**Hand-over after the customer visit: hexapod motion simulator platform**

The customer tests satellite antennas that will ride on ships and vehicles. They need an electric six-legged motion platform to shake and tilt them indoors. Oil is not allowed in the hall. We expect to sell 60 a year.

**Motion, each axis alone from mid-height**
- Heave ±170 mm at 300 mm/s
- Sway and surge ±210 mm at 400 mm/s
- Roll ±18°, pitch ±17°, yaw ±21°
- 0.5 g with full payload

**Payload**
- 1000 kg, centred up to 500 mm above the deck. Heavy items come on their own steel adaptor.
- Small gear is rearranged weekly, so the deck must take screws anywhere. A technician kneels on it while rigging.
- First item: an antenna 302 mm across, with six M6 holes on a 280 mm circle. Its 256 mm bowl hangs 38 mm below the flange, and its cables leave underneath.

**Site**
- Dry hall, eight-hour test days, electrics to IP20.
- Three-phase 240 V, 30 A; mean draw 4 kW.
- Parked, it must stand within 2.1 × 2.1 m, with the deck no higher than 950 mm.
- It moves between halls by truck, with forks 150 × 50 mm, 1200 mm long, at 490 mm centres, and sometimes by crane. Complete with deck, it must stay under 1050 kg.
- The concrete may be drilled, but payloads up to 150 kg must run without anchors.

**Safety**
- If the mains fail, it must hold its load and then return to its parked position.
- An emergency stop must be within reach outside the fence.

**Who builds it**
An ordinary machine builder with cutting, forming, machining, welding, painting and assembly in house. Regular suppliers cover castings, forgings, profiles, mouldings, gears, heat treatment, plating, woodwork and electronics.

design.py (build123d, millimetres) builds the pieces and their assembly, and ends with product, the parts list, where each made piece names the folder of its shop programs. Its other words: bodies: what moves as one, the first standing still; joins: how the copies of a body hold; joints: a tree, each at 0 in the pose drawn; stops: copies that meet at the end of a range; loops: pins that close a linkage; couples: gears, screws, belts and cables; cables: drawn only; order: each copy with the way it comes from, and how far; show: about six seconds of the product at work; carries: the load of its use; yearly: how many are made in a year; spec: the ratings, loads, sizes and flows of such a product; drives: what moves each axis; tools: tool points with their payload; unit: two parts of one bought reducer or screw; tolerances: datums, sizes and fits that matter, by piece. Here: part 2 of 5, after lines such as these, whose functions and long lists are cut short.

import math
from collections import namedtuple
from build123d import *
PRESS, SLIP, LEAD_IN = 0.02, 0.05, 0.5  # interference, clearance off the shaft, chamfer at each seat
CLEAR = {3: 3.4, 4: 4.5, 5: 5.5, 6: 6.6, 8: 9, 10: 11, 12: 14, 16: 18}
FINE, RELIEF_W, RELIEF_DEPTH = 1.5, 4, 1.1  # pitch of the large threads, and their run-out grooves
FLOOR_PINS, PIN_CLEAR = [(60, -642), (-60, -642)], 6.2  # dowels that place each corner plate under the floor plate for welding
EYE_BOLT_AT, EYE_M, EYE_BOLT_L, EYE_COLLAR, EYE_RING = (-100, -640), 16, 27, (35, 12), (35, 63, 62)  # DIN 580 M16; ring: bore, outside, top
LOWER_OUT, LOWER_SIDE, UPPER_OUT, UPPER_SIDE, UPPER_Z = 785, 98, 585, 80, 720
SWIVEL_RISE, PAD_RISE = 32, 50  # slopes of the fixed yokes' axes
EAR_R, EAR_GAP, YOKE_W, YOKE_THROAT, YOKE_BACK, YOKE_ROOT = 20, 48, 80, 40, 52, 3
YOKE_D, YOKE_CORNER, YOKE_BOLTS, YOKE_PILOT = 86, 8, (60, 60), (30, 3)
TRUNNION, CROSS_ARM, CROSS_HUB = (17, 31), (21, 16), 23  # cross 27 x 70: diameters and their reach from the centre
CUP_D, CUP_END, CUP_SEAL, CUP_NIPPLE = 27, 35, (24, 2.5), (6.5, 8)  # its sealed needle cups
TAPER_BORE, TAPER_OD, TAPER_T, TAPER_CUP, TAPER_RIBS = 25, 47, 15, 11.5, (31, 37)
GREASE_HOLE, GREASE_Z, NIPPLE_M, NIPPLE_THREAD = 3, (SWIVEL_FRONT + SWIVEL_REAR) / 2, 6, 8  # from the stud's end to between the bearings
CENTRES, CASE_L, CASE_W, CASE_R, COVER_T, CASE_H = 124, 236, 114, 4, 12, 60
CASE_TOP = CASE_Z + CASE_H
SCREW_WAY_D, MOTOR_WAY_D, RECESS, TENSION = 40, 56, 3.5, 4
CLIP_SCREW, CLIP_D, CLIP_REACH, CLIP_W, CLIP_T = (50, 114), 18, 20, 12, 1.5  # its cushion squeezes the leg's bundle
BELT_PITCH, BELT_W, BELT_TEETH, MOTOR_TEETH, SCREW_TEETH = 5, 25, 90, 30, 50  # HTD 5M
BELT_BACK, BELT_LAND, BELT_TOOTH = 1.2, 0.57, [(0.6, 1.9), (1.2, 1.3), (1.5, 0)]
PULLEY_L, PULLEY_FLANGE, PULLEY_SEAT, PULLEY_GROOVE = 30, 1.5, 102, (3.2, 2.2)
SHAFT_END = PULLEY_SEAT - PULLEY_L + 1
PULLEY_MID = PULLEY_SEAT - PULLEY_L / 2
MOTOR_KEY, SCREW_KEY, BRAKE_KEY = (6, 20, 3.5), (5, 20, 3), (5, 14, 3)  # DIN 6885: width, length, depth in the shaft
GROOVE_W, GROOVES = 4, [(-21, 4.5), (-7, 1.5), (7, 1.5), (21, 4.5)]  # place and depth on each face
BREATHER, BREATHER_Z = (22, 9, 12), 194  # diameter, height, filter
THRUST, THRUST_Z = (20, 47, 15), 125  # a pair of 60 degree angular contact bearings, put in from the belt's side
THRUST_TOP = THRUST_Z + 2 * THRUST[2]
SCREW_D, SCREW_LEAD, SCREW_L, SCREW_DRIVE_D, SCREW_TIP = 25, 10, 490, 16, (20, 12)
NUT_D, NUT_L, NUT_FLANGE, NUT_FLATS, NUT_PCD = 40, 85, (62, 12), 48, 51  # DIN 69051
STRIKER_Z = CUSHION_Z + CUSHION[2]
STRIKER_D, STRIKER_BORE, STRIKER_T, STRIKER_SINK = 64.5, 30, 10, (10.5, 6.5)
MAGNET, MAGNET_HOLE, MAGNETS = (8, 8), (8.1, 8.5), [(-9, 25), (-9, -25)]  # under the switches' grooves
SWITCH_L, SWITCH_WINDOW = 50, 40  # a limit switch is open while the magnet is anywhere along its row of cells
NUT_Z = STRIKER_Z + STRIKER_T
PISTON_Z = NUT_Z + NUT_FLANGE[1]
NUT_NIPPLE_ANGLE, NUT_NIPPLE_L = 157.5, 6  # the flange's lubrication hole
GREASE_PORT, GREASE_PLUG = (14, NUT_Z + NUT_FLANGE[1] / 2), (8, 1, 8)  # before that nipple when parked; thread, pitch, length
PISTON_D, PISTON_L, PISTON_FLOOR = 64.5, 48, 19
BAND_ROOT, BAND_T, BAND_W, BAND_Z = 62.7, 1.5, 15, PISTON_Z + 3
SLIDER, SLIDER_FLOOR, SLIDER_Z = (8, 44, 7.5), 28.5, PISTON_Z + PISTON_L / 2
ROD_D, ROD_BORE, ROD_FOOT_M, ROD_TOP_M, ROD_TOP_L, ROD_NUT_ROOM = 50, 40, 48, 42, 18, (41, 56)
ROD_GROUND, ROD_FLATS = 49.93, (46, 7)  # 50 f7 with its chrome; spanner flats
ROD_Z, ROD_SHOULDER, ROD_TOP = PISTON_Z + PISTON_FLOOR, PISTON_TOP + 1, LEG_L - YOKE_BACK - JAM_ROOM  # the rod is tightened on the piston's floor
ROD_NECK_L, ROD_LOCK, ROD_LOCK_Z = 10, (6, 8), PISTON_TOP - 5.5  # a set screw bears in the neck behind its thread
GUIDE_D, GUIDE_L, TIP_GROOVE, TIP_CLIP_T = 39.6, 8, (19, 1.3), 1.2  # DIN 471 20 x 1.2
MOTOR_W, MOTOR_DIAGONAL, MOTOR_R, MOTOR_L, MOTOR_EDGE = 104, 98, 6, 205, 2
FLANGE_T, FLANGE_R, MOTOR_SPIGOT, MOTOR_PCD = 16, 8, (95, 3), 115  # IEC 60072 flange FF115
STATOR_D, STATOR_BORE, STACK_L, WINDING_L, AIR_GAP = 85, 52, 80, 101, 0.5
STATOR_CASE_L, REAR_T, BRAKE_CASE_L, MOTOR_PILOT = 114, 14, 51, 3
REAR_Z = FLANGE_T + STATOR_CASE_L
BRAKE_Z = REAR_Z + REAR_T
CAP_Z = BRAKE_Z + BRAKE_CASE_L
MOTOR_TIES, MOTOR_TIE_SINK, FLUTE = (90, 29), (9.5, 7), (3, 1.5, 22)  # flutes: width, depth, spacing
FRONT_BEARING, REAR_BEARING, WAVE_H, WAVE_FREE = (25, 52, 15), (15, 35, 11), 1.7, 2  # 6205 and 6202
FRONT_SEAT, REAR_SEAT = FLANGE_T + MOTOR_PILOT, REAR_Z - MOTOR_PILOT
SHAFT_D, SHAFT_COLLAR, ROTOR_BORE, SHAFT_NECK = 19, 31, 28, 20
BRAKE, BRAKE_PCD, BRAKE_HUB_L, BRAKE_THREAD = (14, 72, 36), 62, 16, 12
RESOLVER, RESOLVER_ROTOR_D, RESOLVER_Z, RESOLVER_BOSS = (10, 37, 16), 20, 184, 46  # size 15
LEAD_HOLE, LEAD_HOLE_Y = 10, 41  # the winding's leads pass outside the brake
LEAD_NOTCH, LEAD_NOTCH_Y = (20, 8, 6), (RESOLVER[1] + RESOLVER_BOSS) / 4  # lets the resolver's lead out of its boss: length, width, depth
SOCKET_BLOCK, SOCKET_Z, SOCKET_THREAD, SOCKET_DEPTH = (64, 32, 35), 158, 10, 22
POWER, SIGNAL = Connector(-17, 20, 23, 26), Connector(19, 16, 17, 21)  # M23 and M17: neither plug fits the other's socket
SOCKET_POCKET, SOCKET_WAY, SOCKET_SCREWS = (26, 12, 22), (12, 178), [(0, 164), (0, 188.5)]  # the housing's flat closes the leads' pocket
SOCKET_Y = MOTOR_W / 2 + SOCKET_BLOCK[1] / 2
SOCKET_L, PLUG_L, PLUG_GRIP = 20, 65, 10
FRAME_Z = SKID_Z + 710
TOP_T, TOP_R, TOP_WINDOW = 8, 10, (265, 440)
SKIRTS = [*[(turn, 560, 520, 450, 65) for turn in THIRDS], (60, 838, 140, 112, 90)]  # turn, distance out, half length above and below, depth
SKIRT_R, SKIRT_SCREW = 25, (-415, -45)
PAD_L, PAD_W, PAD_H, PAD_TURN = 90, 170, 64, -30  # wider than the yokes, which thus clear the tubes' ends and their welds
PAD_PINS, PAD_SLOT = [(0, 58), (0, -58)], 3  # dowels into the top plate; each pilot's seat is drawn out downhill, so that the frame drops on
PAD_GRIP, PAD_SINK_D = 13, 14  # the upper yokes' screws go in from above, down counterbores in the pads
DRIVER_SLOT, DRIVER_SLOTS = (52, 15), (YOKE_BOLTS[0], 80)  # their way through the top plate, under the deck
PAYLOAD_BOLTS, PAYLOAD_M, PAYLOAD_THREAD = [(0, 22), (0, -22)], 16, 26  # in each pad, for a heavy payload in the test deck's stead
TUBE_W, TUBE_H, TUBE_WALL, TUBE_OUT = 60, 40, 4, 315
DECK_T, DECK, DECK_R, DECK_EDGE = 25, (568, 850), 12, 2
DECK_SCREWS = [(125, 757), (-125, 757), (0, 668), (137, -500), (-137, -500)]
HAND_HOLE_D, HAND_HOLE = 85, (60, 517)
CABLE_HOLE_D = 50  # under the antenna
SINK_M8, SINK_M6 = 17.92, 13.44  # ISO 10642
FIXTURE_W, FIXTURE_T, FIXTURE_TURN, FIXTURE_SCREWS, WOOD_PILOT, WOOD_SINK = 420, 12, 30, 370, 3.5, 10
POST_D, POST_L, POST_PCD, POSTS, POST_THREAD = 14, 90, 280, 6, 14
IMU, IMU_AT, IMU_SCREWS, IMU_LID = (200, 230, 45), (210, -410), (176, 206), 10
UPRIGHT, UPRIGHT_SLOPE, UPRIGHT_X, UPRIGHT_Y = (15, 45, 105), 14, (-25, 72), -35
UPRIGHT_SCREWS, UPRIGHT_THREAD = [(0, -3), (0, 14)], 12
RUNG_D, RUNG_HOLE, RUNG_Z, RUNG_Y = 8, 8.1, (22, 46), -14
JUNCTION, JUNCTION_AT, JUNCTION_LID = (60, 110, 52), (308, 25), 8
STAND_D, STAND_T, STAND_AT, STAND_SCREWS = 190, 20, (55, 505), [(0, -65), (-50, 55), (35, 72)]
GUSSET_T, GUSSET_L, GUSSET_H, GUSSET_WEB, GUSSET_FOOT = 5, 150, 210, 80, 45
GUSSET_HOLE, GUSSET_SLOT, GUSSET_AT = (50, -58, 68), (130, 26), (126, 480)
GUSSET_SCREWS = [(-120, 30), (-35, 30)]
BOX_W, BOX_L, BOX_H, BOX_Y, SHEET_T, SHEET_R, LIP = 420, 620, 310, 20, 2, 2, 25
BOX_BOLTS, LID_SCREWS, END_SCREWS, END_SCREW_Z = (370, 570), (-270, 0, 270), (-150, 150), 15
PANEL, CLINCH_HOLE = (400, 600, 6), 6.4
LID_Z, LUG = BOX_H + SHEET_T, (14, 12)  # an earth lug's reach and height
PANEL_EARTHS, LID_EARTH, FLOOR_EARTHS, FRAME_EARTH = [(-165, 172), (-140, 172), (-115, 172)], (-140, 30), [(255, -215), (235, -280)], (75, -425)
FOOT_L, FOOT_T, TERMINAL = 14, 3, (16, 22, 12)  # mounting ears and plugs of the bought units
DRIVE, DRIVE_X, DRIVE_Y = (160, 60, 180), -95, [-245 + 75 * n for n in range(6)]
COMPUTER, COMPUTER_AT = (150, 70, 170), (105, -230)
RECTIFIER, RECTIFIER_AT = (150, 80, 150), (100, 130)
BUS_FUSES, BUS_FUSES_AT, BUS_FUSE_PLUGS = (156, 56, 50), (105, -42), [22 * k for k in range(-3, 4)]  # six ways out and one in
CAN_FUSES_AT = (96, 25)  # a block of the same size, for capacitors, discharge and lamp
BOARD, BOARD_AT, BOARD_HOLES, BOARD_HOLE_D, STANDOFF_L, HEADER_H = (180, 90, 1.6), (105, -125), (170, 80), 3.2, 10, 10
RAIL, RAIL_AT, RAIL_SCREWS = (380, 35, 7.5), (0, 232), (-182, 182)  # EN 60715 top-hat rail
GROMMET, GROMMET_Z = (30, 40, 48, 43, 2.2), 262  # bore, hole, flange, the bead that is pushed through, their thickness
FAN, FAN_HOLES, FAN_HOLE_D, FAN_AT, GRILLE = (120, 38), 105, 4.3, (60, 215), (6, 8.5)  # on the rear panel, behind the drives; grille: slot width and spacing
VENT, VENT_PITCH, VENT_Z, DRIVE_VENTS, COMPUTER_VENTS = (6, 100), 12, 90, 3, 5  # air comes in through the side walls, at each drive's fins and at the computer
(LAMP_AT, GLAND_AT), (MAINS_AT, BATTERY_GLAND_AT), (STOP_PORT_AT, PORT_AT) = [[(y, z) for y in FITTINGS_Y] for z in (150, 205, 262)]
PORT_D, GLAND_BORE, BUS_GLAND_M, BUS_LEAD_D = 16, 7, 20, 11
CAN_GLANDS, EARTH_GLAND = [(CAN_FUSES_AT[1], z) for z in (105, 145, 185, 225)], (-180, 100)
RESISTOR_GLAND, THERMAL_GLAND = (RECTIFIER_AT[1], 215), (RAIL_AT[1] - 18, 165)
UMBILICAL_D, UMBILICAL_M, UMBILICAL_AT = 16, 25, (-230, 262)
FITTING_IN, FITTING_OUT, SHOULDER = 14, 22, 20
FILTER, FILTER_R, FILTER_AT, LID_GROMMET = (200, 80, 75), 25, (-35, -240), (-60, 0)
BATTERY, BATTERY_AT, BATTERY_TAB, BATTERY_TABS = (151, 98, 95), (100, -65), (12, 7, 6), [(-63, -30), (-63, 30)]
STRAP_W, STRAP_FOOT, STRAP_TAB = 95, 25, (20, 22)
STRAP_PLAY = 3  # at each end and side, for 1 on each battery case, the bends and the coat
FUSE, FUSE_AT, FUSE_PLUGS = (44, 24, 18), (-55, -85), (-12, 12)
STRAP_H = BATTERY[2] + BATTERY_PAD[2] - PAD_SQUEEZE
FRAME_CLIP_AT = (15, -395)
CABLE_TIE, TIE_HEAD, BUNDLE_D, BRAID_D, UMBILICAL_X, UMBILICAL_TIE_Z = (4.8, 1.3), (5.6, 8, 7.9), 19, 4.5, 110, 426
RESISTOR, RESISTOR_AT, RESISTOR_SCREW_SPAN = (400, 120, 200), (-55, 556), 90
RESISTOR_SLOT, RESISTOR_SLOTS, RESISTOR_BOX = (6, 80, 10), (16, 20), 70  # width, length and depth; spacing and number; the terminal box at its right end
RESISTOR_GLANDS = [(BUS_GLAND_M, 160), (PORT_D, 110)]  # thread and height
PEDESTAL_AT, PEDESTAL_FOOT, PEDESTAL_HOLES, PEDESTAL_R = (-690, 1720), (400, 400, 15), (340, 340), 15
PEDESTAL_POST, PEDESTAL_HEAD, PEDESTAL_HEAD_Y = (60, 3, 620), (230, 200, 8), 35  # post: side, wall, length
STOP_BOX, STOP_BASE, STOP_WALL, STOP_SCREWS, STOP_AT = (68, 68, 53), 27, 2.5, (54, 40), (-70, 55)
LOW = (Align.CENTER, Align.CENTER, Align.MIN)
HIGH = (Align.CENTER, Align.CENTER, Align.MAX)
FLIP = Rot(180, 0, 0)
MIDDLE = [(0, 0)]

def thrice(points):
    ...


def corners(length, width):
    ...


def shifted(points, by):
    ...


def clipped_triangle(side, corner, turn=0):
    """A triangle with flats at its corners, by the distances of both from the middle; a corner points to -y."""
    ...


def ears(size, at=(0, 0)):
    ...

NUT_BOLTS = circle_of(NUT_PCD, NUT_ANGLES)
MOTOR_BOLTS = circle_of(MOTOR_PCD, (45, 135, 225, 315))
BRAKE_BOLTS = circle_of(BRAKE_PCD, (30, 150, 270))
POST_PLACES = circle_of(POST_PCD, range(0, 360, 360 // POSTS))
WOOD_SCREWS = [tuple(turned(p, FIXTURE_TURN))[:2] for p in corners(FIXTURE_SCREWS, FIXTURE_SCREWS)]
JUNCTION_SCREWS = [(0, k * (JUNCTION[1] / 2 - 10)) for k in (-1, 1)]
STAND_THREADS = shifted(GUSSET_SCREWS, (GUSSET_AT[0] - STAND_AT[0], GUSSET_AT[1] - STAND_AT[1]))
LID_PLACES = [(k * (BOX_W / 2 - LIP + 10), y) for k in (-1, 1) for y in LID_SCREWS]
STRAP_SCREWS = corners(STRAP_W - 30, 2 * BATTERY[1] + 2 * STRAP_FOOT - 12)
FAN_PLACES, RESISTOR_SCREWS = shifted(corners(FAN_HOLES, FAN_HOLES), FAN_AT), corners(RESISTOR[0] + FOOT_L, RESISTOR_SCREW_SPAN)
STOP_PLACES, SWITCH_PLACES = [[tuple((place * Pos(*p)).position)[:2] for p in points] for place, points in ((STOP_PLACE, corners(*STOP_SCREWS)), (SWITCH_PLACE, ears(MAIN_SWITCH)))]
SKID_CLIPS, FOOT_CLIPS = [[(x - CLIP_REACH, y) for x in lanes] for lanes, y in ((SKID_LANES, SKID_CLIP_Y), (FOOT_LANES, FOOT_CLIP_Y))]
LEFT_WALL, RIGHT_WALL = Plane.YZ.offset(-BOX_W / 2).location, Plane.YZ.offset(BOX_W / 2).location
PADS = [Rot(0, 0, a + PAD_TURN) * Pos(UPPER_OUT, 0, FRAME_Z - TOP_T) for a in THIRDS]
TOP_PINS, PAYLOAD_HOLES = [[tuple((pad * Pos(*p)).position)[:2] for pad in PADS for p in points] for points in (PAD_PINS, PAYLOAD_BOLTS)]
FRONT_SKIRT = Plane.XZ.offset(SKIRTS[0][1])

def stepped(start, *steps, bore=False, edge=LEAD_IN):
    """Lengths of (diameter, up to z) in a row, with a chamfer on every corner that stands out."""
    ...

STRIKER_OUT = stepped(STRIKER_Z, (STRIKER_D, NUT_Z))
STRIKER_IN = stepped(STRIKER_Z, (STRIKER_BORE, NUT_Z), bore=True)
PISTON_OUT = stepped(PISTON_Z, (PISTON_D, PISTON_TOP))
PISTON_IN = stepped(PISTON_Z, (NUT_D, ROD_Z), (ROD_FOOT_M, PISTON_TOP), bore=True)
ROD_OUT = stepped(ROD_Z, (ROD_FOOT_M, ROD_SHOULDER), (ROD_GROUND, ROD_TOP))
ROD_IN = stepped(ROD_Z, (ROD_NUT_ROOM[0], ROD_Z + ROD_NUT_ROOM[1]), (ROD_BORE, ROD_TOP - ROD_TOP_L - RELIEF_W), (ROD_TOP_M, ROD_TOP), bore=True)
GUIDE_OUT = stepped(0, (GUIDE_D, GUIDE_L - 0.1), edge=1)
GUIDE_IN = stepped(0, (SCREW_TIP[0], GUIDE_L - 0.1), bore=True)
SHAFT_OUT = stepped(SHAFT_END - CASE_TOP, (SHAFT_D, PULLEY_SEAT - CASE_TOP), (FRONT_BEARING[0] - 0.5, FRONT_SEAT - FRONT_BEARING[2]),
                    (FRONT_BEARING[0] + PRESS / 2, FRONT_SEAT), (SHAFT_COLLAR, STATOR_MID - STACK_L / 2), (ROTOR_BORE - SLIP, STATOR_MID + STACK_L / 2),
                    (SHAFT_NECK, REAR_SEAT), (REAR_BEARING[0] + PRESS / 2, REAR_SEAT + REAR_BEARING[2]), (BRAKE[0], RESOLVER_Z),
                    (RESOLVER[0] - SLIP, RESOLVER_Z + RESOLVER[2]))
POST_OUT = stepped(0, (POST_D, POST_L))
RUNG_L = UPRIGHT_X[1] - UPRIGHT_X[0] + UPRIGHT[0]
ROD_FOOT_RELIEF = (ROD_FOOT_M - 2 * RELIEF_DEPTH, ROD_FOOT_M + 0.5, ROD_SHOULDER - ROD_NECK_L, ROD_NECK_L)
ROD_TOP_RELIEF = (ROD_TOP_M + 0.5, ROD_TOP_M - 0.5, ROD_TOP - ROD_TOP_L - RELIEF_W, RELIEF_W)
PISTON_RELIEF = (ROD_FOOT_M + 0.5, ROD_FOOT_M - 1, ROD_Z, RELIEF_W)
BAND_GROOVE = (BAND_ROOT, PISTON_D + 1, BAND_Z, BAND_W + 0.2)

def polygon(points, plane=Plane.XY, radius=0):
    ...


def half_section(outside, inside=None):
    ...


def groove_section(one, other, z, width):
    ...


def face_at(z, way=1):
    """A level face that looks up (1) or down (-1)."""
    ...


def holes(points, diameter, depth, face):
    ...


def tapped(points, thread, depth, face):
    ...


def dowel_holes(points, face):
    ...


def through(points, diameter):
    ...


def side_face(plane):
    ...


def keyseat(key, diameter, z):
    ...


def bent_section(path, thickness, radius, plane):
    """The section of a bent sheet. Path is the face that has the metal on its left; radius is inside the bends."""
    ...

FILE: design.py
def make_striker_ring():
    with BuildPart() as ring:
        revolve(half_section(STRIKER_OUT, STRIKER_IN))
        holes(NUT_BOLTS, CLEAR[6], STRIKER_T, face_at(NUT_Z))
        holes(NUT_BOLTS, *STRIKER_SINK, face_at(STRIKER_Z, -1))
        holes(MAGNETS, *MAGNET_HOLE, face_at(STRIKER_Z, -1))
    return ring.part


PISTON_THREAD = 12
SLIDER_SEATS = [Rot(0, 0, a) * Pos(SLIDER_FLOOR, 0, SLIDER_Z) * Rot(0, 90, 0) for a in (90, -90)]


def make_piston():
    with BuildPart() as piston:
        revolve(half_section(PISTON_OUT, PISTON_IN))
        revolve(groove_section(*PISTON_RELIEF), mode=Mode.SUBTRACT)
        revolve(groove_section(*BAND_GROOVE), mode=Mode.SUBTRACT)
        tapped(NUT_BOLTS, 6, PISTON_THREAD, face_at(PISTON_Z, -1))
        with BuildSketch(*[Plane(seat) for seat in SLIDER_SEATS]):
            SlotOverall(SLIDER[1], SLIDER[0])
        extrude(amount=SLIDER[2], mode=Mode.SUBTRACT)
        holes([(0, ROD_LOCK_Z)], ROD_LOCK[0], PISTON_D / 4, side_face(Plane.YZ.offset(PISTON_D / 2)))
    return piston.part


def make_guide_key():
    with BuildPart() as key:
        with BuildSketch():
            SlotOverall(SLIDER[1] - SLIP, SLIDER[0] - SLIP)
        extrude(amount=SLIDER[2])
    return key.part


def make_rod():
    with BuildPart() as rod:
        revolve(half_section(ROD_OUT, ROD_IN))
        revolve(groove_section(*ROD_FOOT_RELIEF), mode=Mode.SUBTRACT)
        revolve(groove_section(*ROD_TOP_RELIEF), mode=Mode.SUBTRACT)
        with Locations((0, 0, ROD_TOP)), GridLocations(ROD_FLATS[0] + ROD_D, 0, 2, 1):
            Box(ROD_D, ROD_D, ROD_FLATS[1], align=HIGH, mode=Mode.SUBTRACT)
    return rod.part


def make_tip_guide():
    with BuildPart() as guide:
        revolve(half_section(GUIDE_OUT, GUIDE_IN))
    return guide.part


# Motor

def motor_outline(z):
    with BuildSketch(Plane.XY.offset(z)) as outline:
        Rectangle(MOTOR_W, MOTOR_W)
        Rectangle(MOTOR_DIAGONAL, MOTOR_DIAGONAL, rotation=45, mode=Mode.INTERSECT)
        fillet(outline.vertices(), MOTOR_R)
    return outline.sketch


def motor_section(z, bore):
    outline, (width, depth, spacing) = motor_outline(0), FLUTE
    with BuildSketch(Plane.XY.offset(z)) as section:
        add(outline)
        Circle(bore / 2, mode=Mode.SUBTRACT)
        with PolarLocations(MOTOR_DIAGONAL / 2, 4, 45), GridLocations(0, spacing, 1, 2):
            Rectangle(2 * depth, width, mode=Mode.SUBTRACT)
        with Locations(*corners(*MOTOR_TIES)):
            Circle(CLEAR[5] / 2, mode=Mode.SUBTRACT)
    return section.sketch


def pilot_section(diameter, z, height):
    """A spigot that stands on the face at z, with its lead-in; a negative height points down."""
    r, lead = (diameter - SLIP) / 2, math.copysign(LEAD_IN, height)
    return half_section([(r, z), (r, z + height - lead), (r - LEAD_IN, z + height)])


def seat_section(diameter, z, depth):
    """A bore that begins with its lead-in at z; a negative depth points down."""
    r = diameter / 2
    return half_section([(r + LEAD_IN, z), (r, z + math.copysign(LEAD_IN, depth)), (r, z + depth)])


SHIELD_LIP, SHAFT_GAP, TIE_THREAD = 4, 1, 10  # shoulder behind a bearing, room round the shaft


def make_front_shield():
    bore, outside, width = FRONT_BEARING
    with BuildPart() as shield:
        with BuildSketch():
            RectangleRounded(MOTOR_W, MOTOR_W, FLANGE_R)
            with Locations(*MOTOR_BOLTS):
                SlotCenterToCenter(TENSION, CLEAR[8], mode=Mode.SUBTRACT)
        extrude(amount=FLANGE_T)
        revolve(pilot_section(MOTOR_SPIGOT[0] - SLIP, 0, -MOTOR_SPIGOT[1]))
        revolve(pilot_section(STATOR_D, FLANGE_T, MOTOR_PILOT))
        revolve(seat_section(outside, FRONT_SEAT, -width), mode=Mode.SUBTRACT)
        holes(MIDDLE, outside - 2 * SHIELD_LIP, width + SHAFT_GAP, face_at(FRONT_SEAT))
        through(MIDDLE, bore + SHAFT_GAP)
        tapped(corners(*MOTOR_TIES), 5, TIE_THREAD, face_at(FLANGE_T))
    return shield.part


def make_stator_housing():
    with BuildPart() as housing:
        extrude(motor_section(FLANGE_T, STATOR_D), STATOR_CASE_L)
    return housing.part


def make_rear_shield():
    bore, outside, width = REAR_BEARING
    with BuildPart() as shield:
        extrude(motor_outline(REAR_Z), REAR_T)
        revolve(pilot_section(STATOR_D, REAR_Z, -MOTOR_PILOT))
        revolve(pilot_section(STATOR_D, BRAKE_Z, MOTOR_PILOT))
        revolve(seat_section(outside, REAR_SEAT, width + WAVE_H), mode=Mode.SUBTRACT)
        back, depth = face_at(BRAKE_Z + MOTOR_PILOT), REAR_T + 2 * MOTOR_PILOT
        holes(MIDDLE, SHAFT_NECK, depth, back)
        holes([(0, LEAD_HOLE_Y)], LEAD_HOLE, depth, back)
        holes(corners(*MOTOR_TIES), CLEAR[5], depth, back)
        tapped(BRAKE_BOLTS, 4, BRAKE_THREAD, back)
    return shield.part


def make_brake_housing():
    flat = side_face(Plane.ZX.offset(MOTOR_W / 2))
    with BuildPart() as housing:
        extrude(motor_section(BRAKE_Z, STATOR_D), BRAKE_CASE_L)
        holes([(SOCKET_WAY[1], 0)], SOCKET_WAY[0], MOTOR_W / 4, flat)
        holes([(z, x) for x, z in SOCKET_SCREWS], 4, MOTOR_W / 4, flat)
    return housing.part


def make_motor_cap():
    with BuildPart() as cap:
        extrude(motor_outline(CAP_Z), MOTOR_L - CAP_Z)
        chamfer(cap.edges().group_by(Axis.Z)[-1], MOTOR_EDGE)
        revolve(pilot_section(STATOR_D, CAP_Z, -MOTOR_PILOT))
        with Locations((0, 0, RESOLVER_Z)):
            Cylinder(RESOLVER_BOSS / 2, CAP_Z - RESOLVER_Z, align=LOW)
        revolve(seat_section(RESOLVER[1], RESOLVER_Z, RESOLVER[2]), mode=Mode.SUBTRACT)
        holes(MIDDLE, RESOLVER[1] - 2 * SHIELD_LIP, RESOLVER[2] + 2 * SHAFT_GAP, face_at(RESOLVER_Z, -1))
        with BuildSketch(Plane.XY.offset(RESOLVER_Z)):
            with Locations((0, LEAD_NOTCH_Y)):
                SlotOverall(*LEAD_NOTCH[:2], rotation=90)
        extrude(amount=LEAD_NOTCH[2], mode=Mode.SUBTRACT)
        holes(corners(*MOTOR_TIES), CLEAR[5], MOTOR_L - CAP_Z, face_at(MOTOR_L))
        holes(corners(*MOTOR_TIES), *MOTOR_TIE_SINK, face_at(MOTOR_L))
    return cap.part


BRAKE_KEY_Z, END_THREAD = BRAKE_Z + MOTOR_PILOT + 1 + BRAKE_HUB_L / 2, 12


def make_motor_shaft():
    with BuildPart() as shaft:
        revolve(half_section(SHAFT_OUT))
        extrude(keyseat(MOTOR_KEY, SHAFT_D, PULLEY_MID - CASE_TOP), SHAFT_D, mode=Mode.SUBTRACT)
        extrude(keyseat(BRAKE_KEY, BRAKE[0], BRAKE_KEY_Z), SHAFT_D, mode=Mode.SUBTRACT)
        tapped(MIDDLE, 6, END_THREAD, face_at(SHAFT_END - CASE_TOP, -1))
    return shaft.part


def make_socket_block():
    width, height, length = SOCKET_BLOCK
    with BuildPart() as block:
        with Locations((0, SOCKET_Y, SOCKET_Z)):
            Box(width, height, length, align=LOW)
        fillet(block.edges().filter_by(Axis.Y), MOTOR_EDGE)
        with BuildSketch(Plane.ZX.offset(MOTOR_W / 2)):
            with Locations((SOCKET_WAY[1], 0)):
                SlotOverall(*SOCKET_POCKET[:2], rotation=90)
        extrude(amount=SOCKET_POCKET[2], mode=Mode.SUBTRACT)
        for kind in (POWER, SIGNAL):
            holes([(kind.x, SOCKET_Y)], kind.mount, SOCKET_THREAD, face_at(SOCKET_Z, -1))
            holes([(kind.x, SOCKET_Y)], kind.mount - FINE, SOCKET_DEPTH, face_at(SOCKET_Z, -1))
        holes([(z, x) for x, z in SOCKET_SCREWS], CLEAR[4], height, side_face(Plane.ZX.offset(MOTOR_W / 2 + height)))
    return block.part


# Upper frame and deck

FRAME_THREADS = {8: thrice(DECK_SCREWS), 5: [FRAME_CLIP_AT, FRAME_EARTH]}


def make_top_plate():
    bend = TOP_T + TOP_R
    with BuildPart() as plate:
        extrude(polygon(clipped_triangle(SKIRTS[0][1] - bend, SKIRTS[-1][1] - bend, 60)), -TOP_T)
        extrude(polygon(clipped_triangle(*TOP_WINDOW, 60), radius=30), -TOP_T, mode=Mode.SUBTRACT)
        for thread, points in FRAME_THREADS.items():
            through(points, thread)
        through(TOP_PINS, PIN_CLEAR)
        through(PAYLOAD_HOLES, CLEAR[PAYLOAD_M])
        with BuildSketch():
            with PolarLocations(UPPER_OUT, len(PADS), PAD_TURN), GridLocations(*DRIVER_SLOTS, 2, 2):
                SlotOverall(*DRIVER_SLOT, rotation=90)
        extrude(amount=-TOP_T, mode=Mode.SUBTRACT)
        for turn, out, above, below, depth in SKIRTS:
            side = Rot(0, 0, turn)
            with BuildSketch(Plane(side * Plane.YZ.location)):
                with Locations((bend - out, -bend)):
                    Circle(bend)
                    Circle(TOP_R, mode=Mode.SUBTRACT)
                    Rectangle(bend, bend, align=(Align.MAX, Align.MIN), mode=Mode.INTERSECT)
            extrude(amount=above, both=True)
            with BuildSketch(Plane(side * Plane.XZ.offset(out).location)) as skirt:
                Polygon((-above, -bend), (-below, -depth), (below, -depth), (above, -bend), align=None)
                fillet(skirt.vertices().group_by(Axis.Y)[0], SKIRT_R)
            extrude(amount=-TOP_T)
        holes([SKIRT_SCREW], 8, TOP_T, side_face(FRONT_SKIRT))
    return plate.part


TUBE_HALF = (UPPER_OUT - PAD_L / 2 - TUBE_OUT / 2) / math.cos(math.radians(30))


def make_frame_tube():
    lean = TUBE_W * math.tan(math.radians(30))
    with BuildPart() as tube:
        with BuildSketch(Plane.YZ):
            RectangleRounded(TUBE_W, TUBE_H, 2 * TUBE_WALL)
            RectangleRounded(TUBE_W - 2 * TUBE_WALL, TUBE_H - 2 * TUBE_WALL, TUBE_WALL, mode=Mode.SUBTRACT)
        extrude(amount=TUBE_HALF + lean, both=True)
        mitres = [(lean - TUBE_HALF, -TUBE_W), (TUBE_HALF - lean, -TUBE_W), (TUBE_HALF + lean, TUBE_W), (-TUBE_HALF - lean, TUBE_W)]
        extrude(polygon(mitres), TUBE_H, both=True, mode=Mode.INTERSECT)
    return tube.part


def pad_seats():
    """The two sloping faces of a joint pad, whose top lies on z = 0."""
    seats = []
    for way in (1, -1):
        out = Vector(0, way * math.cos(math.radians(PAD_RISE)), -math.sin(math.radians(PAD_RISE)))
        seats.append(Plane(Vector(0, way * UPPER_SIDE, UPPER_Z - FRAME_Z + TOP_T) - out * YOKE_BACK, x_dir=(1, 0, 0), z_dir=out))
    return seats


def pad_section():
    seat, tan = pad_seats()[0].origin, math.tan(math.radians(PAD_RISE))
    half = [(seat.Y - (PAD_H + seat.Z) * tan, -PAD_H), (PAD_W / 2, seat.Z + (PAD_W / 2 - seat.Y) / tan), (PAD_W / 2, 0)]
    return half + [(-y, z) for y, z in half[::-1]]


def make_joint_pad():
    with BuildPart() as pad:
        extrude(polygon(pad_section(), Plane.YZ), PAD_L / 2, both=True)
        for seat in pad_seats():
            with BuildSketch(seat):
                with Locations((0, math.copysign(PAD_SLOT / 2, seat.origin.Y))):
                    SlotCenterToCenter(PAD_SLOT, YOKE_PILOT[0], rotation=90)
            extrude(amount=-RECESS, mode=Mode.SUBTRACT)
            holes(corners(*YOKE_BOLTS), CLEAR[8], PAD_GRIP, side_face(seat))
            holes(corners(*YOKE_BOLTS), PAD_SINK_D, PAD_W, side_face(seat.offset(-PAD_GRIP)))
        tapped(PAYLOAD_BOLTS, PAYLOAD_M, PAYLOAD_THREAD, face_at(0))
        dowel_holes(PAD_PINS, face_at(0))
    return pad.part


DECK_PILOTS = WOOD_SCREWS + shifted(corners(*IMU_SCREWS), IMU_AT) + shifted(JUNCTION_SCREWS, JUNCTION_AT) + shifted(STAND_SCREWS, STAND_AT)


def make_deck():
    with BuildPart() as deck:
        extrude(polygon(clipped_triangle(*DECK, 60), radius=DECK_R), DECK_T)
        through(thrice([HAND_HOLE]), HAND_HOLE_D)
        through(MIDDLE, CABLE_HOLE_D)
        chamfer(deck.edges().group_by(Axis.Z)[-1], DECK_EDGE)
        with Locations(*[(x, y, DECK_T) for x, y in thrice(DECK_SCREWS)]):
            CounterSinkHole(CLEAR[8] / 2, SINK_M8 / 2, counter_sink_angle=90)
        through(DECK_PILOTS, WOOD_PILOT)
    return deck.part


# Antenna fixture

def make_fixture_plate():
    with BuildPart() as plate:
        with BuildSketch():
            RectangleRounded(FIXTURE_W, FIXTURE_W, 5)
        extrude(amount=FIXTURE_T)
        through(MIDDLE, CABLE_HOLE_D)
        with Locations(*[(x, y, FIXTURE_T) for x, y in corners(FIXTURE_SCREWS, FIXTURE_SCREWS)]):
            CounterSinkHole(CLEAR[5] / 2, WOOD_SINK / 2, counter_sink_angle=90)
        with Locations(*[Pos(*p) * FLIP for p in POST_PLACES]):
            CounterSinkHole(CLEAR[6] / 2, SINK_M6 / 2, counter_sink_angle=90)
    return plate.part


def make_antenna_post():
    with BuildPart() as post:
        revolve(half_section(POST_OUT))
        tapped(MIDDLE, 6, POST_THREAD, face_at(POST_L))
        tapped(MIDDLE, 6, POST_THREAD, face_at(0, -1))
    return post.part


def make_upright():
    thickness, width, height = UPRIGHT
    outline = [(-width / 2, 0), (width / 2, 0), (width / 2, height), (UPRIGHT_SLOPE - width / 2, height), (-width / 2, height - UPRIGHT_SLOPE)]
    with BuildPart() as upright:
        extrude(polygon(outline, Plane.YZ), thickness / 2, both=True)
        holes([(RUNG_Y, z) for z in RUNG_Z], RUNG_HOLE, thickness, side_face(Plane.YZ.offset(thickness / 2)))
        tapped(UPRIGHT_SCREWS, 5, UPRIGHT_THREAD, face_at(0, -1))
    return upright.part


def make_rung():
    with BuildPart() as rung:
        Cylinder(RUNG_D / 2, RUNG_L, rotation=(0, 90, 0))
    return rung.part


def make_stand_base():
    with BuildPart() as base:
        Cylinder(STAND_D / 2, STAND_T, align=LOW)
        with Locations(*[(x, y, STAND_T) for x, y in STAND_SCREWS]):
            CounterSinkHole(CLEAR[5] / 2, WOOD_SINK / 2, counter_sink_angle=90)
        through(STAND_THREADS, 5)
    return base.part


def gusset_outline():
    """The gusset's flat side as (x, z), between the bends to its web and its foot."""
    bend = 2 * GUSSET_T + 1
    return [(-GUSSET_L, bend), (-bend, bend), (-bend, GUSSET_H), (-2 * bend, GUSSET_H), (-4 * bend, GUSSET_H - 5 * bend), (-GUSSET_L, 3 * bend)]


def make_feed_bracket():
    radius = GUSSET_T + 1
    bend = radius + GUSSET_T
    with BuildPart() as bracket:
        extrude(polygon(gusset_outline(), Plane.XZ), -GUSSET_T)
        extrude(bent_section([(-bend - 1, 0), (0, 0), (0, GUSSET_WEB)], GUSSET_T, radius, Plane.XY.offset(2 * bend)), GUSSET_H - 2 * bend)
        extrude(bent_section([(0, bend + 1), (0, 0), (GUSSET_FOOT, 0)], GUSSET_T, radius, Plane.YZ.offset(-GUSSET_L)), GUSSET_L - 2 * bend)
        holes([GUSSET_HOLE[1:]], GUSSET_HOLE[0], GUSSET_T, side_face(Plane.XZ))
        holes(GUSSET_SCREWS, CLEAR[5], GUSSET_T, face_at(GUSSET_T))
        with BuildSketch(Plane.YZ):
            with Locations(((GUSSET_WEB + bend) / 2, GUSSET_H / 2 + bend)):
                SlotOverall(*GUSSET_SLOT, rotation=90)
        extrude(amount=-GUSSET_T, mode=Mode.SUBTRACT)
    return bracket.part


# Drive chassis

def grille_slots():
    """Middle and length of each slot before the fan."""
    reach = FAN[0] / 2 - GRILLE[0] / 2
    return [((FAN_AT[0] + n * GRILLE[1], FAN_AT[1]), round(2 * math.sqrt(reach**2 - (n * GRILLE[1]) ** 2))) for n in range(-6, 7)]

def make_chassis_tray():
    half, end, bend = BOX_W / 2, BOX_L / 2, SHEET_T + SHEET_R
    walls = [(LIP - half, BOX_H), (-half, BOX_H), (-half, 0), (half, 0), (half, BOX_H), (half - LIP, BOX_H)]
    left, right = (LEFT_WALL, FLIP), (RIGHT_WALL, Location())
    with BuildPart() as tray:
        extrude(bent_section(walls, SHEET_T, SHEET_R, Plane.XZ), end - bend - 1, both=True)
        extrude(bent_section([(-end, LIP), (-end, 0), (end, 0), (end, LIP)], SHEET_T, SHEET_R, Plane.YZ), half - 2 * bend, both=True)
        holes(corners(*BOX_BOLTS), CLEAR[8], SHEET_T, face_at(SHEET_T))
        holes(LID_PLACES, CLINCH_HOLE, SHEET_T, face_at(BOX_H))
        holes([(x, END_SCREW_Z) for x in END_SCREWS], CLINCH_HOLE, BOX_L, side_face(Plane.XZ.offset(end)))
        holes([(y, GROMMET_Z) for y in DRIVE_Y], GROMMET[1], SHEET_T, left)
        holes([MAINS_AT, BATTERY_GLAND_AT], UMBILICAL_M + 0.4, SHEET_T, left)
        holes([PORT_AT, STOP_PORT_AT, GLAND_AT, LAMP_AT], PORT_D + 0.4, SHEET_T, left)
        holes([EARTH_GLAND, THERMAL_GLAND], PORT_D + 0.4, SHEET_T, right)
        holes([*CAN_GLANDS, RESISTOR_GLAND], BUS_GLAND_M + 0.4, SHEET_T, right)
        holes([UMBILICAL_AT], UMBILICAL_M + 0.4, SHEET_T, right)
        for wall, middles, count in ((LEFT_WALL, [y + DRIVE[1] / 2 for y in DRIVE_Y], DRIVE_VENTS), (RIGHT_WALL, COMPUTER_AT[1:], COMPUTER_VENTS)):
            with BuildSketch(Plane(wall)):
                with Locations(*[(y, VENT_Z) for y in middles]), GridLocations(VENT_PITCH, 0, count, 1):
                    SlotOverall(VENT[1], VENT[0], rotation=90)
            extrude(amount=SHEET_T, both=True, mode=Mode.SUBTRACT)
    return tray.part


LID_EARS, STRAP_PLACES = ears(FILTER, FILTER_AT) + ears(FUSE, FUSE_AT), shifted(STRAP_SCREWS, BATTERY_AT)
LID_NUTS = LID_EARS + STRAP_PLACES + [LID_EARTH]


def make_chassis_cover():
    end = BOX_L / 2
    with BuildPart() as cover:
        extrude(bent_section([(end, LID_Z - LIP), (end, LID_Z), (-end, LID_Z), (-end, LID_Z - LIP)], SHEET_T, SHEET_R, Plane.YZ), BOX_W / 2, both=True)
        holes(LID_PLACES, CLEAR[6], SHEET_T, face_at(LID_Z))
        holes(LID_NUTS, CLINCH_HOLE, SHEET_T, face_at(LID_Z))
        holes([LID_GROMMET], GROMMET[1], SHEET_T, face_at(LID_Z))
        holes([(x, LID_Z - END_SCREW_Z) for x in END_SCREWS], CLINCH_HOLE, BOX_L, side_face(Plane.XZ.offset(end)))
    return cover.part


def make_front_panel():
    """Both end panels come off by themselves, under the parked platform."""
    with BuildPart() as panel:
        with BuildSketch():
            with Locations((0, LID_Z / 2)):
                RectangleRounded(BOX_W, LID_Z - SHEET_T, 3)
        extrude(amount=SHEET_T)
        through([(x, y) for x in END_SCREWS for y in (END_SCREW_Z, LID_Z - END_SCREW_Z)], CLEAR[6])
    return panel.part


def make_vent_panel():
    plain = make_front_panel()
    with BuildPart() as panel:
        add(plain)
        through(FAN_PLACES, CLEAR[4])
        with BuildSketch():
            for middle, length in grille_slots():
                with Locations(middle):
                    SlotOverall(length, GRILLE[0], rotation=90)
        extrude(amount=SHEET_T, mode=Mode.SUBTRACT)
    return panel.part


UNITS = [*[(DRIVE, (DRIVE_X, y)) for y in DRIVE_Y], (COMPUTER, COMPUTER_AT), (RECTIFIER, RECTIFIER_AT), (BUS_FUSES, CAN_FUSES_AT), (BUS_FUSES, BUS_FUSES_AT)]
UNIT_SCREWS = [p for unit in UNITS for p in ears(*unit)]
RAIL_PLACES = shifted([(x, 0) for x in RAIL_SCREWS], RAIL_AT)
BOARD_PLACES = corners(*BOARD_HOLES) + [(0, k * BOARD_HOLES[1] / 2) for k in (-1, 1)]
PANEL_THREADS = {5: UNIT_SCREWS + RAIL_PLACES + PANEL_EARTHS, 3: shifted(BOARD_PLACES, BOARD_AT)}


def make_mounting_panel():
    with BuildPart() as panel:
        with BuildSketch():
            RectangleRounded(*PANEL[:2], 5)
        extrude(amount=PANEL[2])
        through(corners(*BOX_BOLTS), CLEAR[8])
        for thread, points in PANEL_THREADS.items():
            through(points, thread)
    return panel.part


def make_battery_strap():
    end, half, height = BATTERY[0] / 2 + STRAP_PLAY, BATTERY[1] + STRAP_PLAY, STRAP_H
    toe, tip = half + SHEET_T + STRAP_FOOT, height - STRAP_TAB[1]
    with BuildPart() as strap:
        extrude(bent_section([(-toe, 0), (-half, 0), (-half, height), (half, height), (half, 0), (toe, 0)], SHEET_T, SHEET_R, Plane.YZ), STRAP_W / 2, both=True)
        extrude(bent_section([(-end, tip), (-end, height), (end, height), (end, tip)], SHEET_T, SHEET_R, Plane.XZ), STRAP_TAB[0] / 2, both=True)
        through(STRAP_SCREWS, CLEAR[6])
    return strap.part


def make_interlock_board():
    with BuildPart() as board:
        Box(*BOARD, align=LOW)
        through(BOARD_PLACES, BOARD_HOLE_D)
    return board.part


# Pedestal

PEDESTAL_THREADS = {4: STOP_PLACES, 5: SWITCH_PLACES}


def make_pedestal_foot():
    with BuildPart() as foot:
        with BuildSketch():
            RectangleRounded(*PEDESTAL_FOOT[:2], PEDESTAL_R)
        extrude(amount=PEDESTAL_FOOT[2])
        through(corners(*PEDESTAL_HOLES), CLEAR[10])
        through(FOOT_CLIPS, 5)
    return foot.part


def make_pedestal_post():
    side, wall, length = PEDESTAL_POST
    with BuildPart() as post:
        with BuildSketch():
            RectangleRounded(side, side, 2 * wall)
            RectangleRounded(side - 2 * wall, side - 2 * wall, wall, mode=Mode.SUBTRACT)
        extrude(amount=length)
    return post.part


def make_pedestal_head():
    with BuildPart() as head:
        with BuildSketch():
            RectangleRounded(*PEDESTAL_HEAD[:2], PEDESTAL_R)
        extrude(amount=-PEDESTAL_HEAD[2])
        for thread, points in PEDESTAL_THREADS.items():
            through(points, thread)
    return head.part


# Bought fasteners

CAP_HEAD = {3: (5.5, 2.5), 4: (7, 3), 5: (8.5, 4), 6: (10, 5), 8: (13, 6)}  # ISO 4762: head and key
BUTTON_HEAD = {4: (7.6, 2.2, 2.5), 5: (9.5, 2.75, 3), 6: (10.5, 3.3, 4), 8: (14, 4.4, 5)}  # ISO 7380: head, height and key


def hexagon(flats, z):
    with BuildSketch(Plane.XY.offset(z)) as sketch:
        RegularPolygon(flats / 2, 6, major_radius=False)
    return sketch.sketch


def shank(thread, length):
    return [(thread / 2 - LEAD_IN, -length), (thread / 2, LEAD_IN - length)]


def make_cap_screw(thread, length):
    head, key = CAP_HEAD[thread]
    with BuildPart() as screw:
        revolve(half_section(shank(thread, length) + [(thread / 2, 0), (head / 2, 0), (head / 2, 0.9 * thread), (head / 2 - 0.1 * thread, thread)]))
        extrude(hexagon(key, thread), -0.55 * thread, mode=Mode.SUBTRACT)
    return screw.part


def make_button_screw(thread, length):
    head, height, key = BUTTON_HEAD[thread]
    with BuildPart() as screw:
        revolve(half_section(shank(thread, length) + [(thread / 2, 0), (head / 2, 0), (0.45 * head, 0.4 * height), (0.65 * key, height)]))
        extrude(hexagon(key, height), -0.6 * height, mode=Mode.SUBTRACT)
    return screw.part


def make_countersunk_screw(thread, length, head):
    with BuildPart() as screw:
        revolve(half_section(shank(thread, length) + [(thread / 2, (thread - head) / 2), (head / 2, 0)]))
        extrude(hexagon(round(0.6 * thread), 0), -0.4 * thread, mode=Mode.SUBTRACT)
    return screw.part


def make_set_screw(thread, length):
    with BuildPart() as screw:
        revolve(half_section([(thread / 2 - 1, -length), (thread / 2, 1 - length), (thread / 2, 0)]))
        extrude(hexagon(thread / 2, 0), -thread / 2, mode=Mode.SUBTRACT)
    return screw.part


def make_grease_plug(collar=12, height=3, key=4):
    thread, _, length = GREASE_PLUG
    with BuildPart() as plug:
        revolve(half_section(stepped(-length, (thread, 0), (collar, height))))
        extrude(hexagon(key, height), -key, mode=Mode.SUBTRACT)
    return plug.part


def nipple_outline(z):
    """The head of a grease nipple to DIN 71412."""
    bead, height = CUP_NIPPLE
    return stepped(z, (bead - 2, z + height / 2), (bead, z + height), edge=1)[1:]


def make_swivel_nipple(length=5.5, flats=9, height=12.5):
    with BuildPart() as head:
        revolve(half_section(nipple_outline(0)))
    with BuildPart() as nipple:
        revolve(half_section(shank(NIPPLE_M, length) + [(NIPPLE_M / 2, 0)]))
        extrude(hexagon(flats, 0), height)
        with Locations(Pos(flats / 3, 0, height - flats / 2) * Rot(0, 90, 0)):
            add(head.part)
    return nipple.part


def make_nut_nipple():
    with BuildPart() as nipple:
        revolve(half_section(shank(NIPPLE_M, NUT_NIPPLE_L) + [(NIPPLE_M / 2, 0)]))
        CounterSinkHole(0.75, NIPPLE_M / 2 - 0.75, counter_sink_angle=90)
    return nipple.part


def make_hex_bolt(thread=12, length=30, flats=18, height=7.5):
    with BuildPart() as bolt:
        revolve(half_section(shank(thread, length) + [(thread / 2, 0)]))
        extrude(hexagon(flats, 0), height)
    return bolt.part


def make_eye_bolt():
    (collar, height), (bore, outside, top) = EYE_COLLAR, EYE_RING
    with BuildPart() as bolt:
        revolve(half_section(shank(EYE_M, EYE_BOLT_L) + [(EYE_M / 2, 0), (collar / 2, 0), (collar / 2, height / 2), (collar / 4, height)]))
        with Locations(Pos(0, 0, top - outside / 2 + 1) * Rot(90, 0, 0)):
            Torus((outside + bore) / 4 - 0.5, (outside - bore) / 4 - 0.5)
    return bolt.part


def make_cable_tie(bore):
    width, thickness = CABLE_TIE
    with BuildPart() as tie:
        Cylinder(bore / 2 + thickness, width)
        with Locations((bore / 2 + TIE_HEAD[0] / 2 + SLIP, 0)):
            Box(*TIE_HEAD)
        Hole(bore / 2)
    return tie.part


def make_hex_nut(thread, flats, height, collar=0):
    with BuildPart() as nut:
        extrude(hexagon(flats, 0), height)
        if collar:
            with Locations((0, 0, height)):
                Cone(0.47 * flats, 0.4 * flats, collar, align=LOW)
        Hole(thread / 2)
    return nut.part


def make_slotted_nut(thread, outside, height, slot=(5, 2.5)):
    with BuildPart() as nut:
        revolve(half_section(stepped(0, (outside, height), edge=1), stepped(0, (thread, height), edge=0)))
        with PolarLocations(outside / 2, 4):
            Box(2 * slot[1], slot[0], height, align=LOW, mode=Mode.SUBTRACT)
    return nut.part


def make_clinch_nut():
    with BuildPart() as nut:
        revolve(half_section(stepped(-0.9, (CLINCH_HOLE, 0), (8.7, 2), edge=0)))
        Hole(2.5)
    return nut.part


def make_ring(bore, outside, width):
    with BuildPart() as ring:
        revolve(groove_section(bore, outside, 0, width))
    return ring.part


def make_pin(diameter, length, edge=LEAD_IN):
    with BuildPart() as pin:
        revolve(half_section(stepped(0, (diameter, length), edge=edge)))
    return pin.part


def make_key(size):
    width, length, _ = size
    with BuildPart() as key:
        with BuildSketch():
            SlotOverall(length, width)
        extrude(amount=width)
        chamfer(key.edges().filter_by(Axis.Z, reverse=True), 0.3)
    return key.part


def make_circlip(bore, outside, width, gap, lugs):
    """Lugs is the radius at which its plier holes lie."""
    with BuildPart() as ring:
        with BuildSketch():
            Circle(outside / 2)
            Circle(bore / 2, mode=Mode.SUBTRACT)
            with Locations(*[(k * (gap / 2 + 2), -math.sqrt(lugs**2 - (gap / 2 + 2) ** 2)) for k in (-1, 1)]):
                Circle(2.1)
                Circle(1, mode=Mode.SUBTRACT)
            Rectangle(gap, outside, align=HIGH[1:], mode=Mode.SUBTRACT)
        extrude(amount=width)
    return ring.part


def make_wear_band():
    """One of the two lengths of tape between the guide keys."""
    with BuildPart() as band:
        revolve(groove_section(BAND_ROOT, BAND_ROOT + 2 * BAND_T, 0, BAND_W))
        split(bisect_by=Plane.YZ.offset(SLIDER[0] / 2 + LEAD_IN))
    return band.part


def make_standoff():
    with BuildPart() as standoff:
        extrude(hexagon(5.5, 0), STANDOFF_L)
        Cylinder(1.5, 5, align=HIGH)
        holes(MIDDLE, 3, 7, face_at(STANDOFF_L))
    return standoff.part


def make_cable_clip(bore=CLIP_D):
    with BuildPart() as clip:  # drawn shut round its cables
        with BuildSketch(Plane.XZ):
            with Locations((-CLIP_W / 2, 0)):
                Rectangle(CLIP_REACH + CLIP_W / 2, CLIP_T, align=Align.MIN)
            with Locations((CLIP_REACH, bore / 2 + CLIP_T)):
                Circle(bore / 2 + CLIP_T)
                Circle(bore / 2, mode=Mode.SUBTRACT)
        extrude(amount=CLIP_W / 2, both=True)
        Hole(CLEAR[5] / 2)
    return clip.part


# Bought bearings and drive parts

def make_joint_cross():
    (journal, tip), (arm, shoulder) = TRUNNION, CROSS_ARM
    with BuildPart() as pin:
        revolve(half_section(stepped(-tip, (journal, -shoulder), (arm, shoulder), (journal, tip), edge=1)))
    with BuildPart() as cross:
        Sphere(CROSS_HUB / 2, rotation=(0, 0, 45))
        with Locations(Rot(0, 90, 0), Rot(90, 0, 0)):
            add(pin.part)
            Cylinder(GREASE_HOLE / 2, 2 * tip, mode=Mode.SUBTRACT)
        Sphere(GREASE_HOLE, mode=Mode.SUBTRACT)
    return cross.part


def make_needle_cup(nipple=False):
    """Its closed end lies on z = 0."""
    lip, floor = CROSS_ARM[1] + SLIP - CUP_END, TRUNNION[1] + SLIP - CUP_END
    outline = stepped(lip, (CUP_SEAL[0], lip + CUP_SEAL[1]), (CUP_D, 0))
    with BuildPart() as cup:  # cup, needles and lip seal as one piece
        revolve(half_section(outline))
        holes(MIDDLE, TRUNNION[0] + SLIP, floor - lip, face_at(lip, -1))
        if nipple:
            revolve(half_section(nipple_outline(-1)))
            Hole(GREASE_HOLE / 4)
    return cup.part


TAPER_RACE = (38, 44.5)  # the cup's raceway at its back and at its front


def make_taper_cup():
    with BuildPart() as cup:
        revolve(half_section(stepped(0, (TAPER_OD, TAPER_CUP)), [(TAPER_RACE[0] / 2, 0), (TAPER_RACE[1] / 2, TAPER_CUP)]))
    return cup.part


def make_taper_cone():
    small, large = (d / 2 - 0.03 for d in TAPER_RACE)
    rollers = [(small + (large - small) / TAPER_CUP, 1), (large, TAPER_CUP)]
    outside = [(TAPER_RIBS[0] / 2, 0), (TAPER_RIBS[0] / 2, 1), *rollers, (TAPER_RIBS[1] / 2, TAPER_CUP + 1), (TAPER_RIBS[1] / 2, TAPER_T)]
    with BuildPart() as cone:
        revolve(half_section(outside, stepped(0, (TAPER_BORE, TAPER_T), bore=True)))
    return cone.part


def make_bearing_ring(size, outer):
    """One ring of a ball bearing; the outer one takes in the seals and the row of balls, which runs in the inner one's raceway."""
    bore, outside, width = size
    land, pitch, ball = bore + 0.32 * (outside - bore), (bore + outside) / 2, 0.29 * (outside - bore)
    inside, outside = (land + 0.5, outside) if outer else (bore, land)
    with BuildPart() as ring:
        revolve(half_section(stepped(0, (outside, width), edge=LEAD_IN * outer), stepped(0, (inside, width), bore=True, edge=LEAD_IN * (not outer))))
        with Locations((0, 0, width / 2)):
            Torus(pitch / 2, (ball + SLIP * (not outer)) / 2, mode=Mode.ADD if outer else Mode.SUBTRACT)
    return ring.part


def make_wave_washer(outside=34.6, bore=29, thickness=0.4):
    # its waves, 3 high when free, are drawn as a cone that stands a little into the shield
    with BuildPart() as washer:
        revolve(polygon([(outside / 2, 0), (outside / 2, thickness), (bore / 2 + 1, WAVE_FREE), (bore / 2, WAVE_FREE), (bore / 2, WAVE_FREE - thickness), (outside / 2 - 1, 0)], Plane.XZ))
    return washer.part


SCREW_TOP = THRUST_TOP + SCREW_L


def make_ball_screw():
    outline = stepped(SHAFT_END, (SCREW_DRIVE_D, PULLEY_SEAT), (THRUST[0], THRUST_TOP), (SCREW_D, SCREW_TOP), (SCREW_TIP[0] - PRESS, SCREW_TOP + SCREW_TIP[1]))
    with BuildPart() as screw:
        revolve(half_section(outline))
        revolve(groove_section(TIP_GROOVE[0], SCREW_D, SCREW_TOP + GUIDE_L, TIP_GROOVE[1]), mode=Mode.SUBTRACT)
        extrude(keyseat(SCREW_KEY, SCREW_DRIVE_D, PULLEY_MID), SCREW_D, mode=Mode.SUBTRACT)
        tapped(MIDDLE, 6, END_THREAD, face_at(SHAFT_END, -1))
    return screw.part


NUT_NIPPLE = Rot(0, 0, NUT_NIPPLE_ANGLE) * Pos(NUT_FLANGE[0] / 2, 0, GREASE_PORT[1]) * Rot(0, 90, 0)


def make_ball_nut():
    with BuildPart() as nut:
        revolve(half_section(stepped(NUT_Z, (NUT_FLANGE[0], PISTON_Z), (NUT_D - SLIP, NUT_Z + NUT_L)), stepped(NUT_Z, (SCREW_D + 0.1, NUT_Z + NUT_L), edge=0)))
        Box(2 * NUT_D, NUT_FLATS, NUT_Z + NUT_L, align=LOW, mode=Mode.INTERSECT)
        holes(NUT_BOLTS, CLEAR[6], NUT_FLANGE[1], face_at(PISTON_Z))
        holes(MIDDLE, NIPPLE_M, NIPPLE_THREAD, (NUT_NIPPLE, Location()))
        holes(MIDDLE, GREASE_HOLE, NUT_FLANGE[0] / 2, (NUT_NIPPLE, Location()))
    return nut.part


def pitch_radius(teeth):
    return teeth * BELT_PITCH / (2 * math.pi)


BELT_SLANT = math.asin((pitch_radius(SCREW_TEETH) - pitch_radius(MOTOR_TEETH)) / CENTRES)
BELT_RUN = CENTRES * math.cos(BELT_SLANT)
SCREW_PHASE = 90 - math.degrees(BELT_SLANT)  # turns that bring each pulley's grooves to the belt's teeth
MOTOR_PHASE = SCREW_PHASE + math.degrees(BELT_RUN / pitch_radius(MOTOR_TEETH))


def belt_point(along, out):
    """The point so far along the pitch line, clockwise from the top of the screw's pulley, and so far outside it."""
    large, small = pitch_radius(SCREW_TEETH), pitch_radius(MOTOR_TEETH)
    top, wrap = math.pi / 2 - BELT_SLANT, small * (math.pi - 2 * BELT_SLANT)
    if along < BELT_RUN:
        x, radius, angle, run = 0, large, top - min(along, 0) / large, max(along, 0)
    elif along < 2 * BELT_RUN + wrap:
        x, radius, angle, run = CENTRES, small, top - min(along - BELT_RUN, wrap) / small, max(along - BELT_RUN - wrap, 0)
    else:
        x, radius, angle, run = 0, large, -top - (along - 2 * BELT_RUN - wrap) / large, 0
    return x + (radius + out) * math.cos(angle) + run * math.sin(angle), (radius + out) * math.sin(angle) - run * math.cos(angle)


def make_belt():
    tooth = [(-u, depth) for u, depth in BELT_TOOTH[::-1]] + BELT_TOOTH
    upper = [belt_point(along, BELT_BACK) for along in (0, BELT_RUN)]
    with BuildPart() as belt:
        with BuildSketch():
            with BuildLine():
                Line(*upper)
                ThreePointArc(upper[1], (CENTRES + pitch_radius(MOTOR_TEETH) + BELT_BACK, 0), (upper[1][0], -upper[1][1]))
                Line(*[(x, -y) for x, y in upper])
                ThreePointArc(upper[0], (-pitch_radius(SCREW_TEETH) - BELT_BACK, 0), (upper[0][0], -upper[0][1]))
            make_face()
        extrude(amount=BELT_W / 2, both=True)
        inside = [belt_point(n * BELT_PITCH + u, -BELT_LAND - depth) for n in range(BELT_TEETH) for u, depth in tooth]
        extrude(polygon(inside), BELT_W / 2, both=True, mode=Mode.SUBTRACT)
    return belt.part


def make_pulley(teeth, bore, key, phase):
    tip, (width, depth) = pitch_radius(teeth) - BELT_LAND, PULLEY_GROOVE
    with BuildPart() as pulley:
        with BuildSketch():
            Circle(tip)
            with PolarLocations(tip, teeth, phase):
                SlotOverall(2 * depth, width, mode=Mode.SUBTRACT)
        extrude(amount=PULLEY_L / 2 - PULLEY_FLANGE, both=True)
        with Locations(*[(0, 0, k * (PULLEY_L - PULLEY_FLANGE) / 2) for k in (-1, 1)]):
            Cylinder(round(tip + 2.5), PULLEY_FLANGE)
        Hole((bore + PRESS) / 2)
        Box(bore / 2 + key[0] - key[2] + 0.3, key[0] + PRESS, PULLEY_L, align=(Align.MIN, Align.CENTER, Align.CENTER), mode=Mode.SUBTRACT)
    return pulley.part


def make_stator(slots=12):
    with BuildPart() as stator:
        with BuildSketch():
            Circle((STATOR_D - SLIP) / 2)
            Circle(STATOR_BORE / 2, mode=Mode.SUBTRACT)
            with PolarLocations(STATOR_BORE / 2, slots):
                Rectangle(3, 2.5, mode=Mode.SUBTRACT)
        extrude(amount=STACK_L / 2, both=True)
        revolve(half_section(stepped(-WINDING_L / 2, (STATOR_D - 6, WINDING_L / 2), edge=3), stepped(-WINDING_L / 2, (STATOR_BORE + 4, WINDING_L / 2), bore=True, edge=3)))
    return stator.part


def make_rotor(poles=10):
    with BuildPart() as rotor:
        with BuildSketch():
            Circle(STATOR_BORE / 2 - AIR_GAP)
            Circle(ROTOR_BORE / 2, mode=Mode.SUBTRACT)
            with PolarLocations(STATOR_BORE / 2, poles):
                Rectangle(6, 1.5, mode=Mode.SUBTRACT)
        extrude(amount=STACK_L / 2, both=True)
    return rotor.part


BRAKE_DISC = stepped(1, (24, 4), (52, 8), (24, 1 + BRAKE_HUB_L), edge=0)


def make_brake_body():
    with BuildPart() as body:
        revolve(half_section(stepped(0, (BRAKE[1], BRAKE[2])), stepped(0, (26, 3.9), (54, 8.1), (26, BRAKE[2]), edge=0)))
        through(BRAKE_BOLTS, CLEAR[4])
    return body.part


def make_brake_disc():
    with BuildPart() as disc:
        revolve(half_section(BRAKE_DISC))
        Hole((BRAKE[0] + PRESS) / 2)
        Box(BRAKE[0] / 2 + BRAKE_KEY[0] - BRAKE_KEY[2] + 0.3, BRAKE_KEY[0] + PRESS, BRAKE[2], align=(Align.MIN, Align.CENTER, Align.MIN), mode=Mode.SUBTRACT)
    return disc.part


def make_motor_socket(kind):
    with BuildPart() as socket:
        revolve(half_section(stepped(-SOCKET_L, (kind.coupling, -5), (kind.mount, SOCKET_THREAD - 3), edge=0)))
        extrude(hexagon(kind.coupling + 2, 0), -5)
    return socket.part


def make_motor_plug(kind):
    with BuildPart() as plug:
        revolve(half_section(stepped(0, (kind.d - 7, 12), (kind.d - 3, PLUG_L - 18), (kind.d, PLUG_L), edge=1)))
        holes(MIDDLE, kind.coupling, PLUG_GRIP, face_at(PLUG_L))
    return plug.part


def make_limit_switch():
    with BuildPart() as switch:
        Box(GROOVE_W, GROOVES[-1][1], SWITCH_L, align=(Align.CENTER, Align.MAX, Align.CENTER))
        Box(2 * GROOVE_W, 7, SWITCH_L, align=(Align.CENTER, Align.MIN, Align.CENTER))
    return switch.part


def make_breather():
    diameter, height, filter_d = BREATHER
    with BuildPart() as breather:
        Cylinder(3, 6, align=HIGH)
        extrude(hexagon(19, 0), 4)
        revolve(half_section(stepped(4, (diameter, height), edge=1)))
        holes(MIDDLE, filter_d, 3, face_at(height))
    return breather.part


# Bought electrics

def make_unit(size, plugs, fins=0, radius=2):
    """A cased unit with two mounting ears, plugs on its top at those x, and cooling fins on one side."""
    length, width, height = size
    with BuildPart() as unit:
        Box(*size, align=LOW)
        fillet(unit.edges().filter_by(Axis.X).group_by(Axis.Z)[-1], radius)
        Box(length + 2 * FOOT_L, width, FOOT_T, align=LOW)
        through(ears(size), CLEAR[5])
        if fins:
            with Locations((0, width / 2, FOOT_T)), GridLocations(length / (fins + 1), 0, fins, 1):
                Box(length / (2 * fins), width / 3, height, align=LOW, mode=Mode.SUBTRACT)
        for x in plugs:
            with Locations((x, 0, height)):
                Box(*TERMINAL, align=LOW)
    return unit.part


def make_mains_filter():
    case, (length, width, height) = make_unit(FILTER, [], radius=FILTER_R), FILTER
    with BuildPart() as unit:
        add(case)
        with GridLocations(length - FOOT_T, 0, 2, 1):
            Box(FOOT_T, width, height, align=LOW)  # its end plates
    return unit.part


RESISTOR_ENTRIES = [Pos((RESISTOR[0] - RESISTOR_BOX) / 2, -RESISTOR[1] / 2, z) * Rot(90, 0, 0) for _, z in RESISTOR_GLANDS]


def make_braking_resistor():
    (length, width, height), (spacing, count) = RESISTOR, RESISTOR_SLOTS
    sides = [Pos(0, k * width / 2, z) * Rot(-90 * k, 0, 0) for k in (-1, 1) for z in (height / 4, 3 * height / 4)]
    with BuildPart() as resistor:  # cage and wound tubes as one piece
        Box(*RESISTOR, align=LOW)
        Box(length + 2 * FOOT_L, width, FOOT_T, align=LOW)
        through(RESISTOR_SCREWS, CLEAR[5])
        with Locations((-RESISTOR_BOX / 2, 0)), Locations(Pos(0, 0, height), *sides), GridLocations(spacing, 0, count, 1):
            Box(*RESISTOR_SLOT, align=HIGH, mode=Mode.SUBTRACT)
        for entry, (thread, _) in zip(RESISTOR_ENTRIES, RESISTOR_GLANDS):
            with Locations(entry):
                Cylinder(thread / 2 + 1, FITTING_OUT, align=LOW)
    return resistor.part


def make_stop_station():
    with BuildPart() as base:
        Box(*STOP_BOX[:2], STOP_BASE, align=LOW)
        fillet(base.edges().filter_by(Axis.Z), 2 * STOP_WALL)
        offset(amount=-STOP_WALL, openings=base.faces().sort_by(Axis.Z)[-1])
        through(corners(*STOP_SCREWS), CLEAR[4])
        with Locations(Pos(-STOP_BOX[0] / 2, 0, STOP_BASE / 2) * Rot(0, -90, 0)):
            Cylinder(11, FITTING_OUT, align=LOW)  # its M20 gland
    return base.part
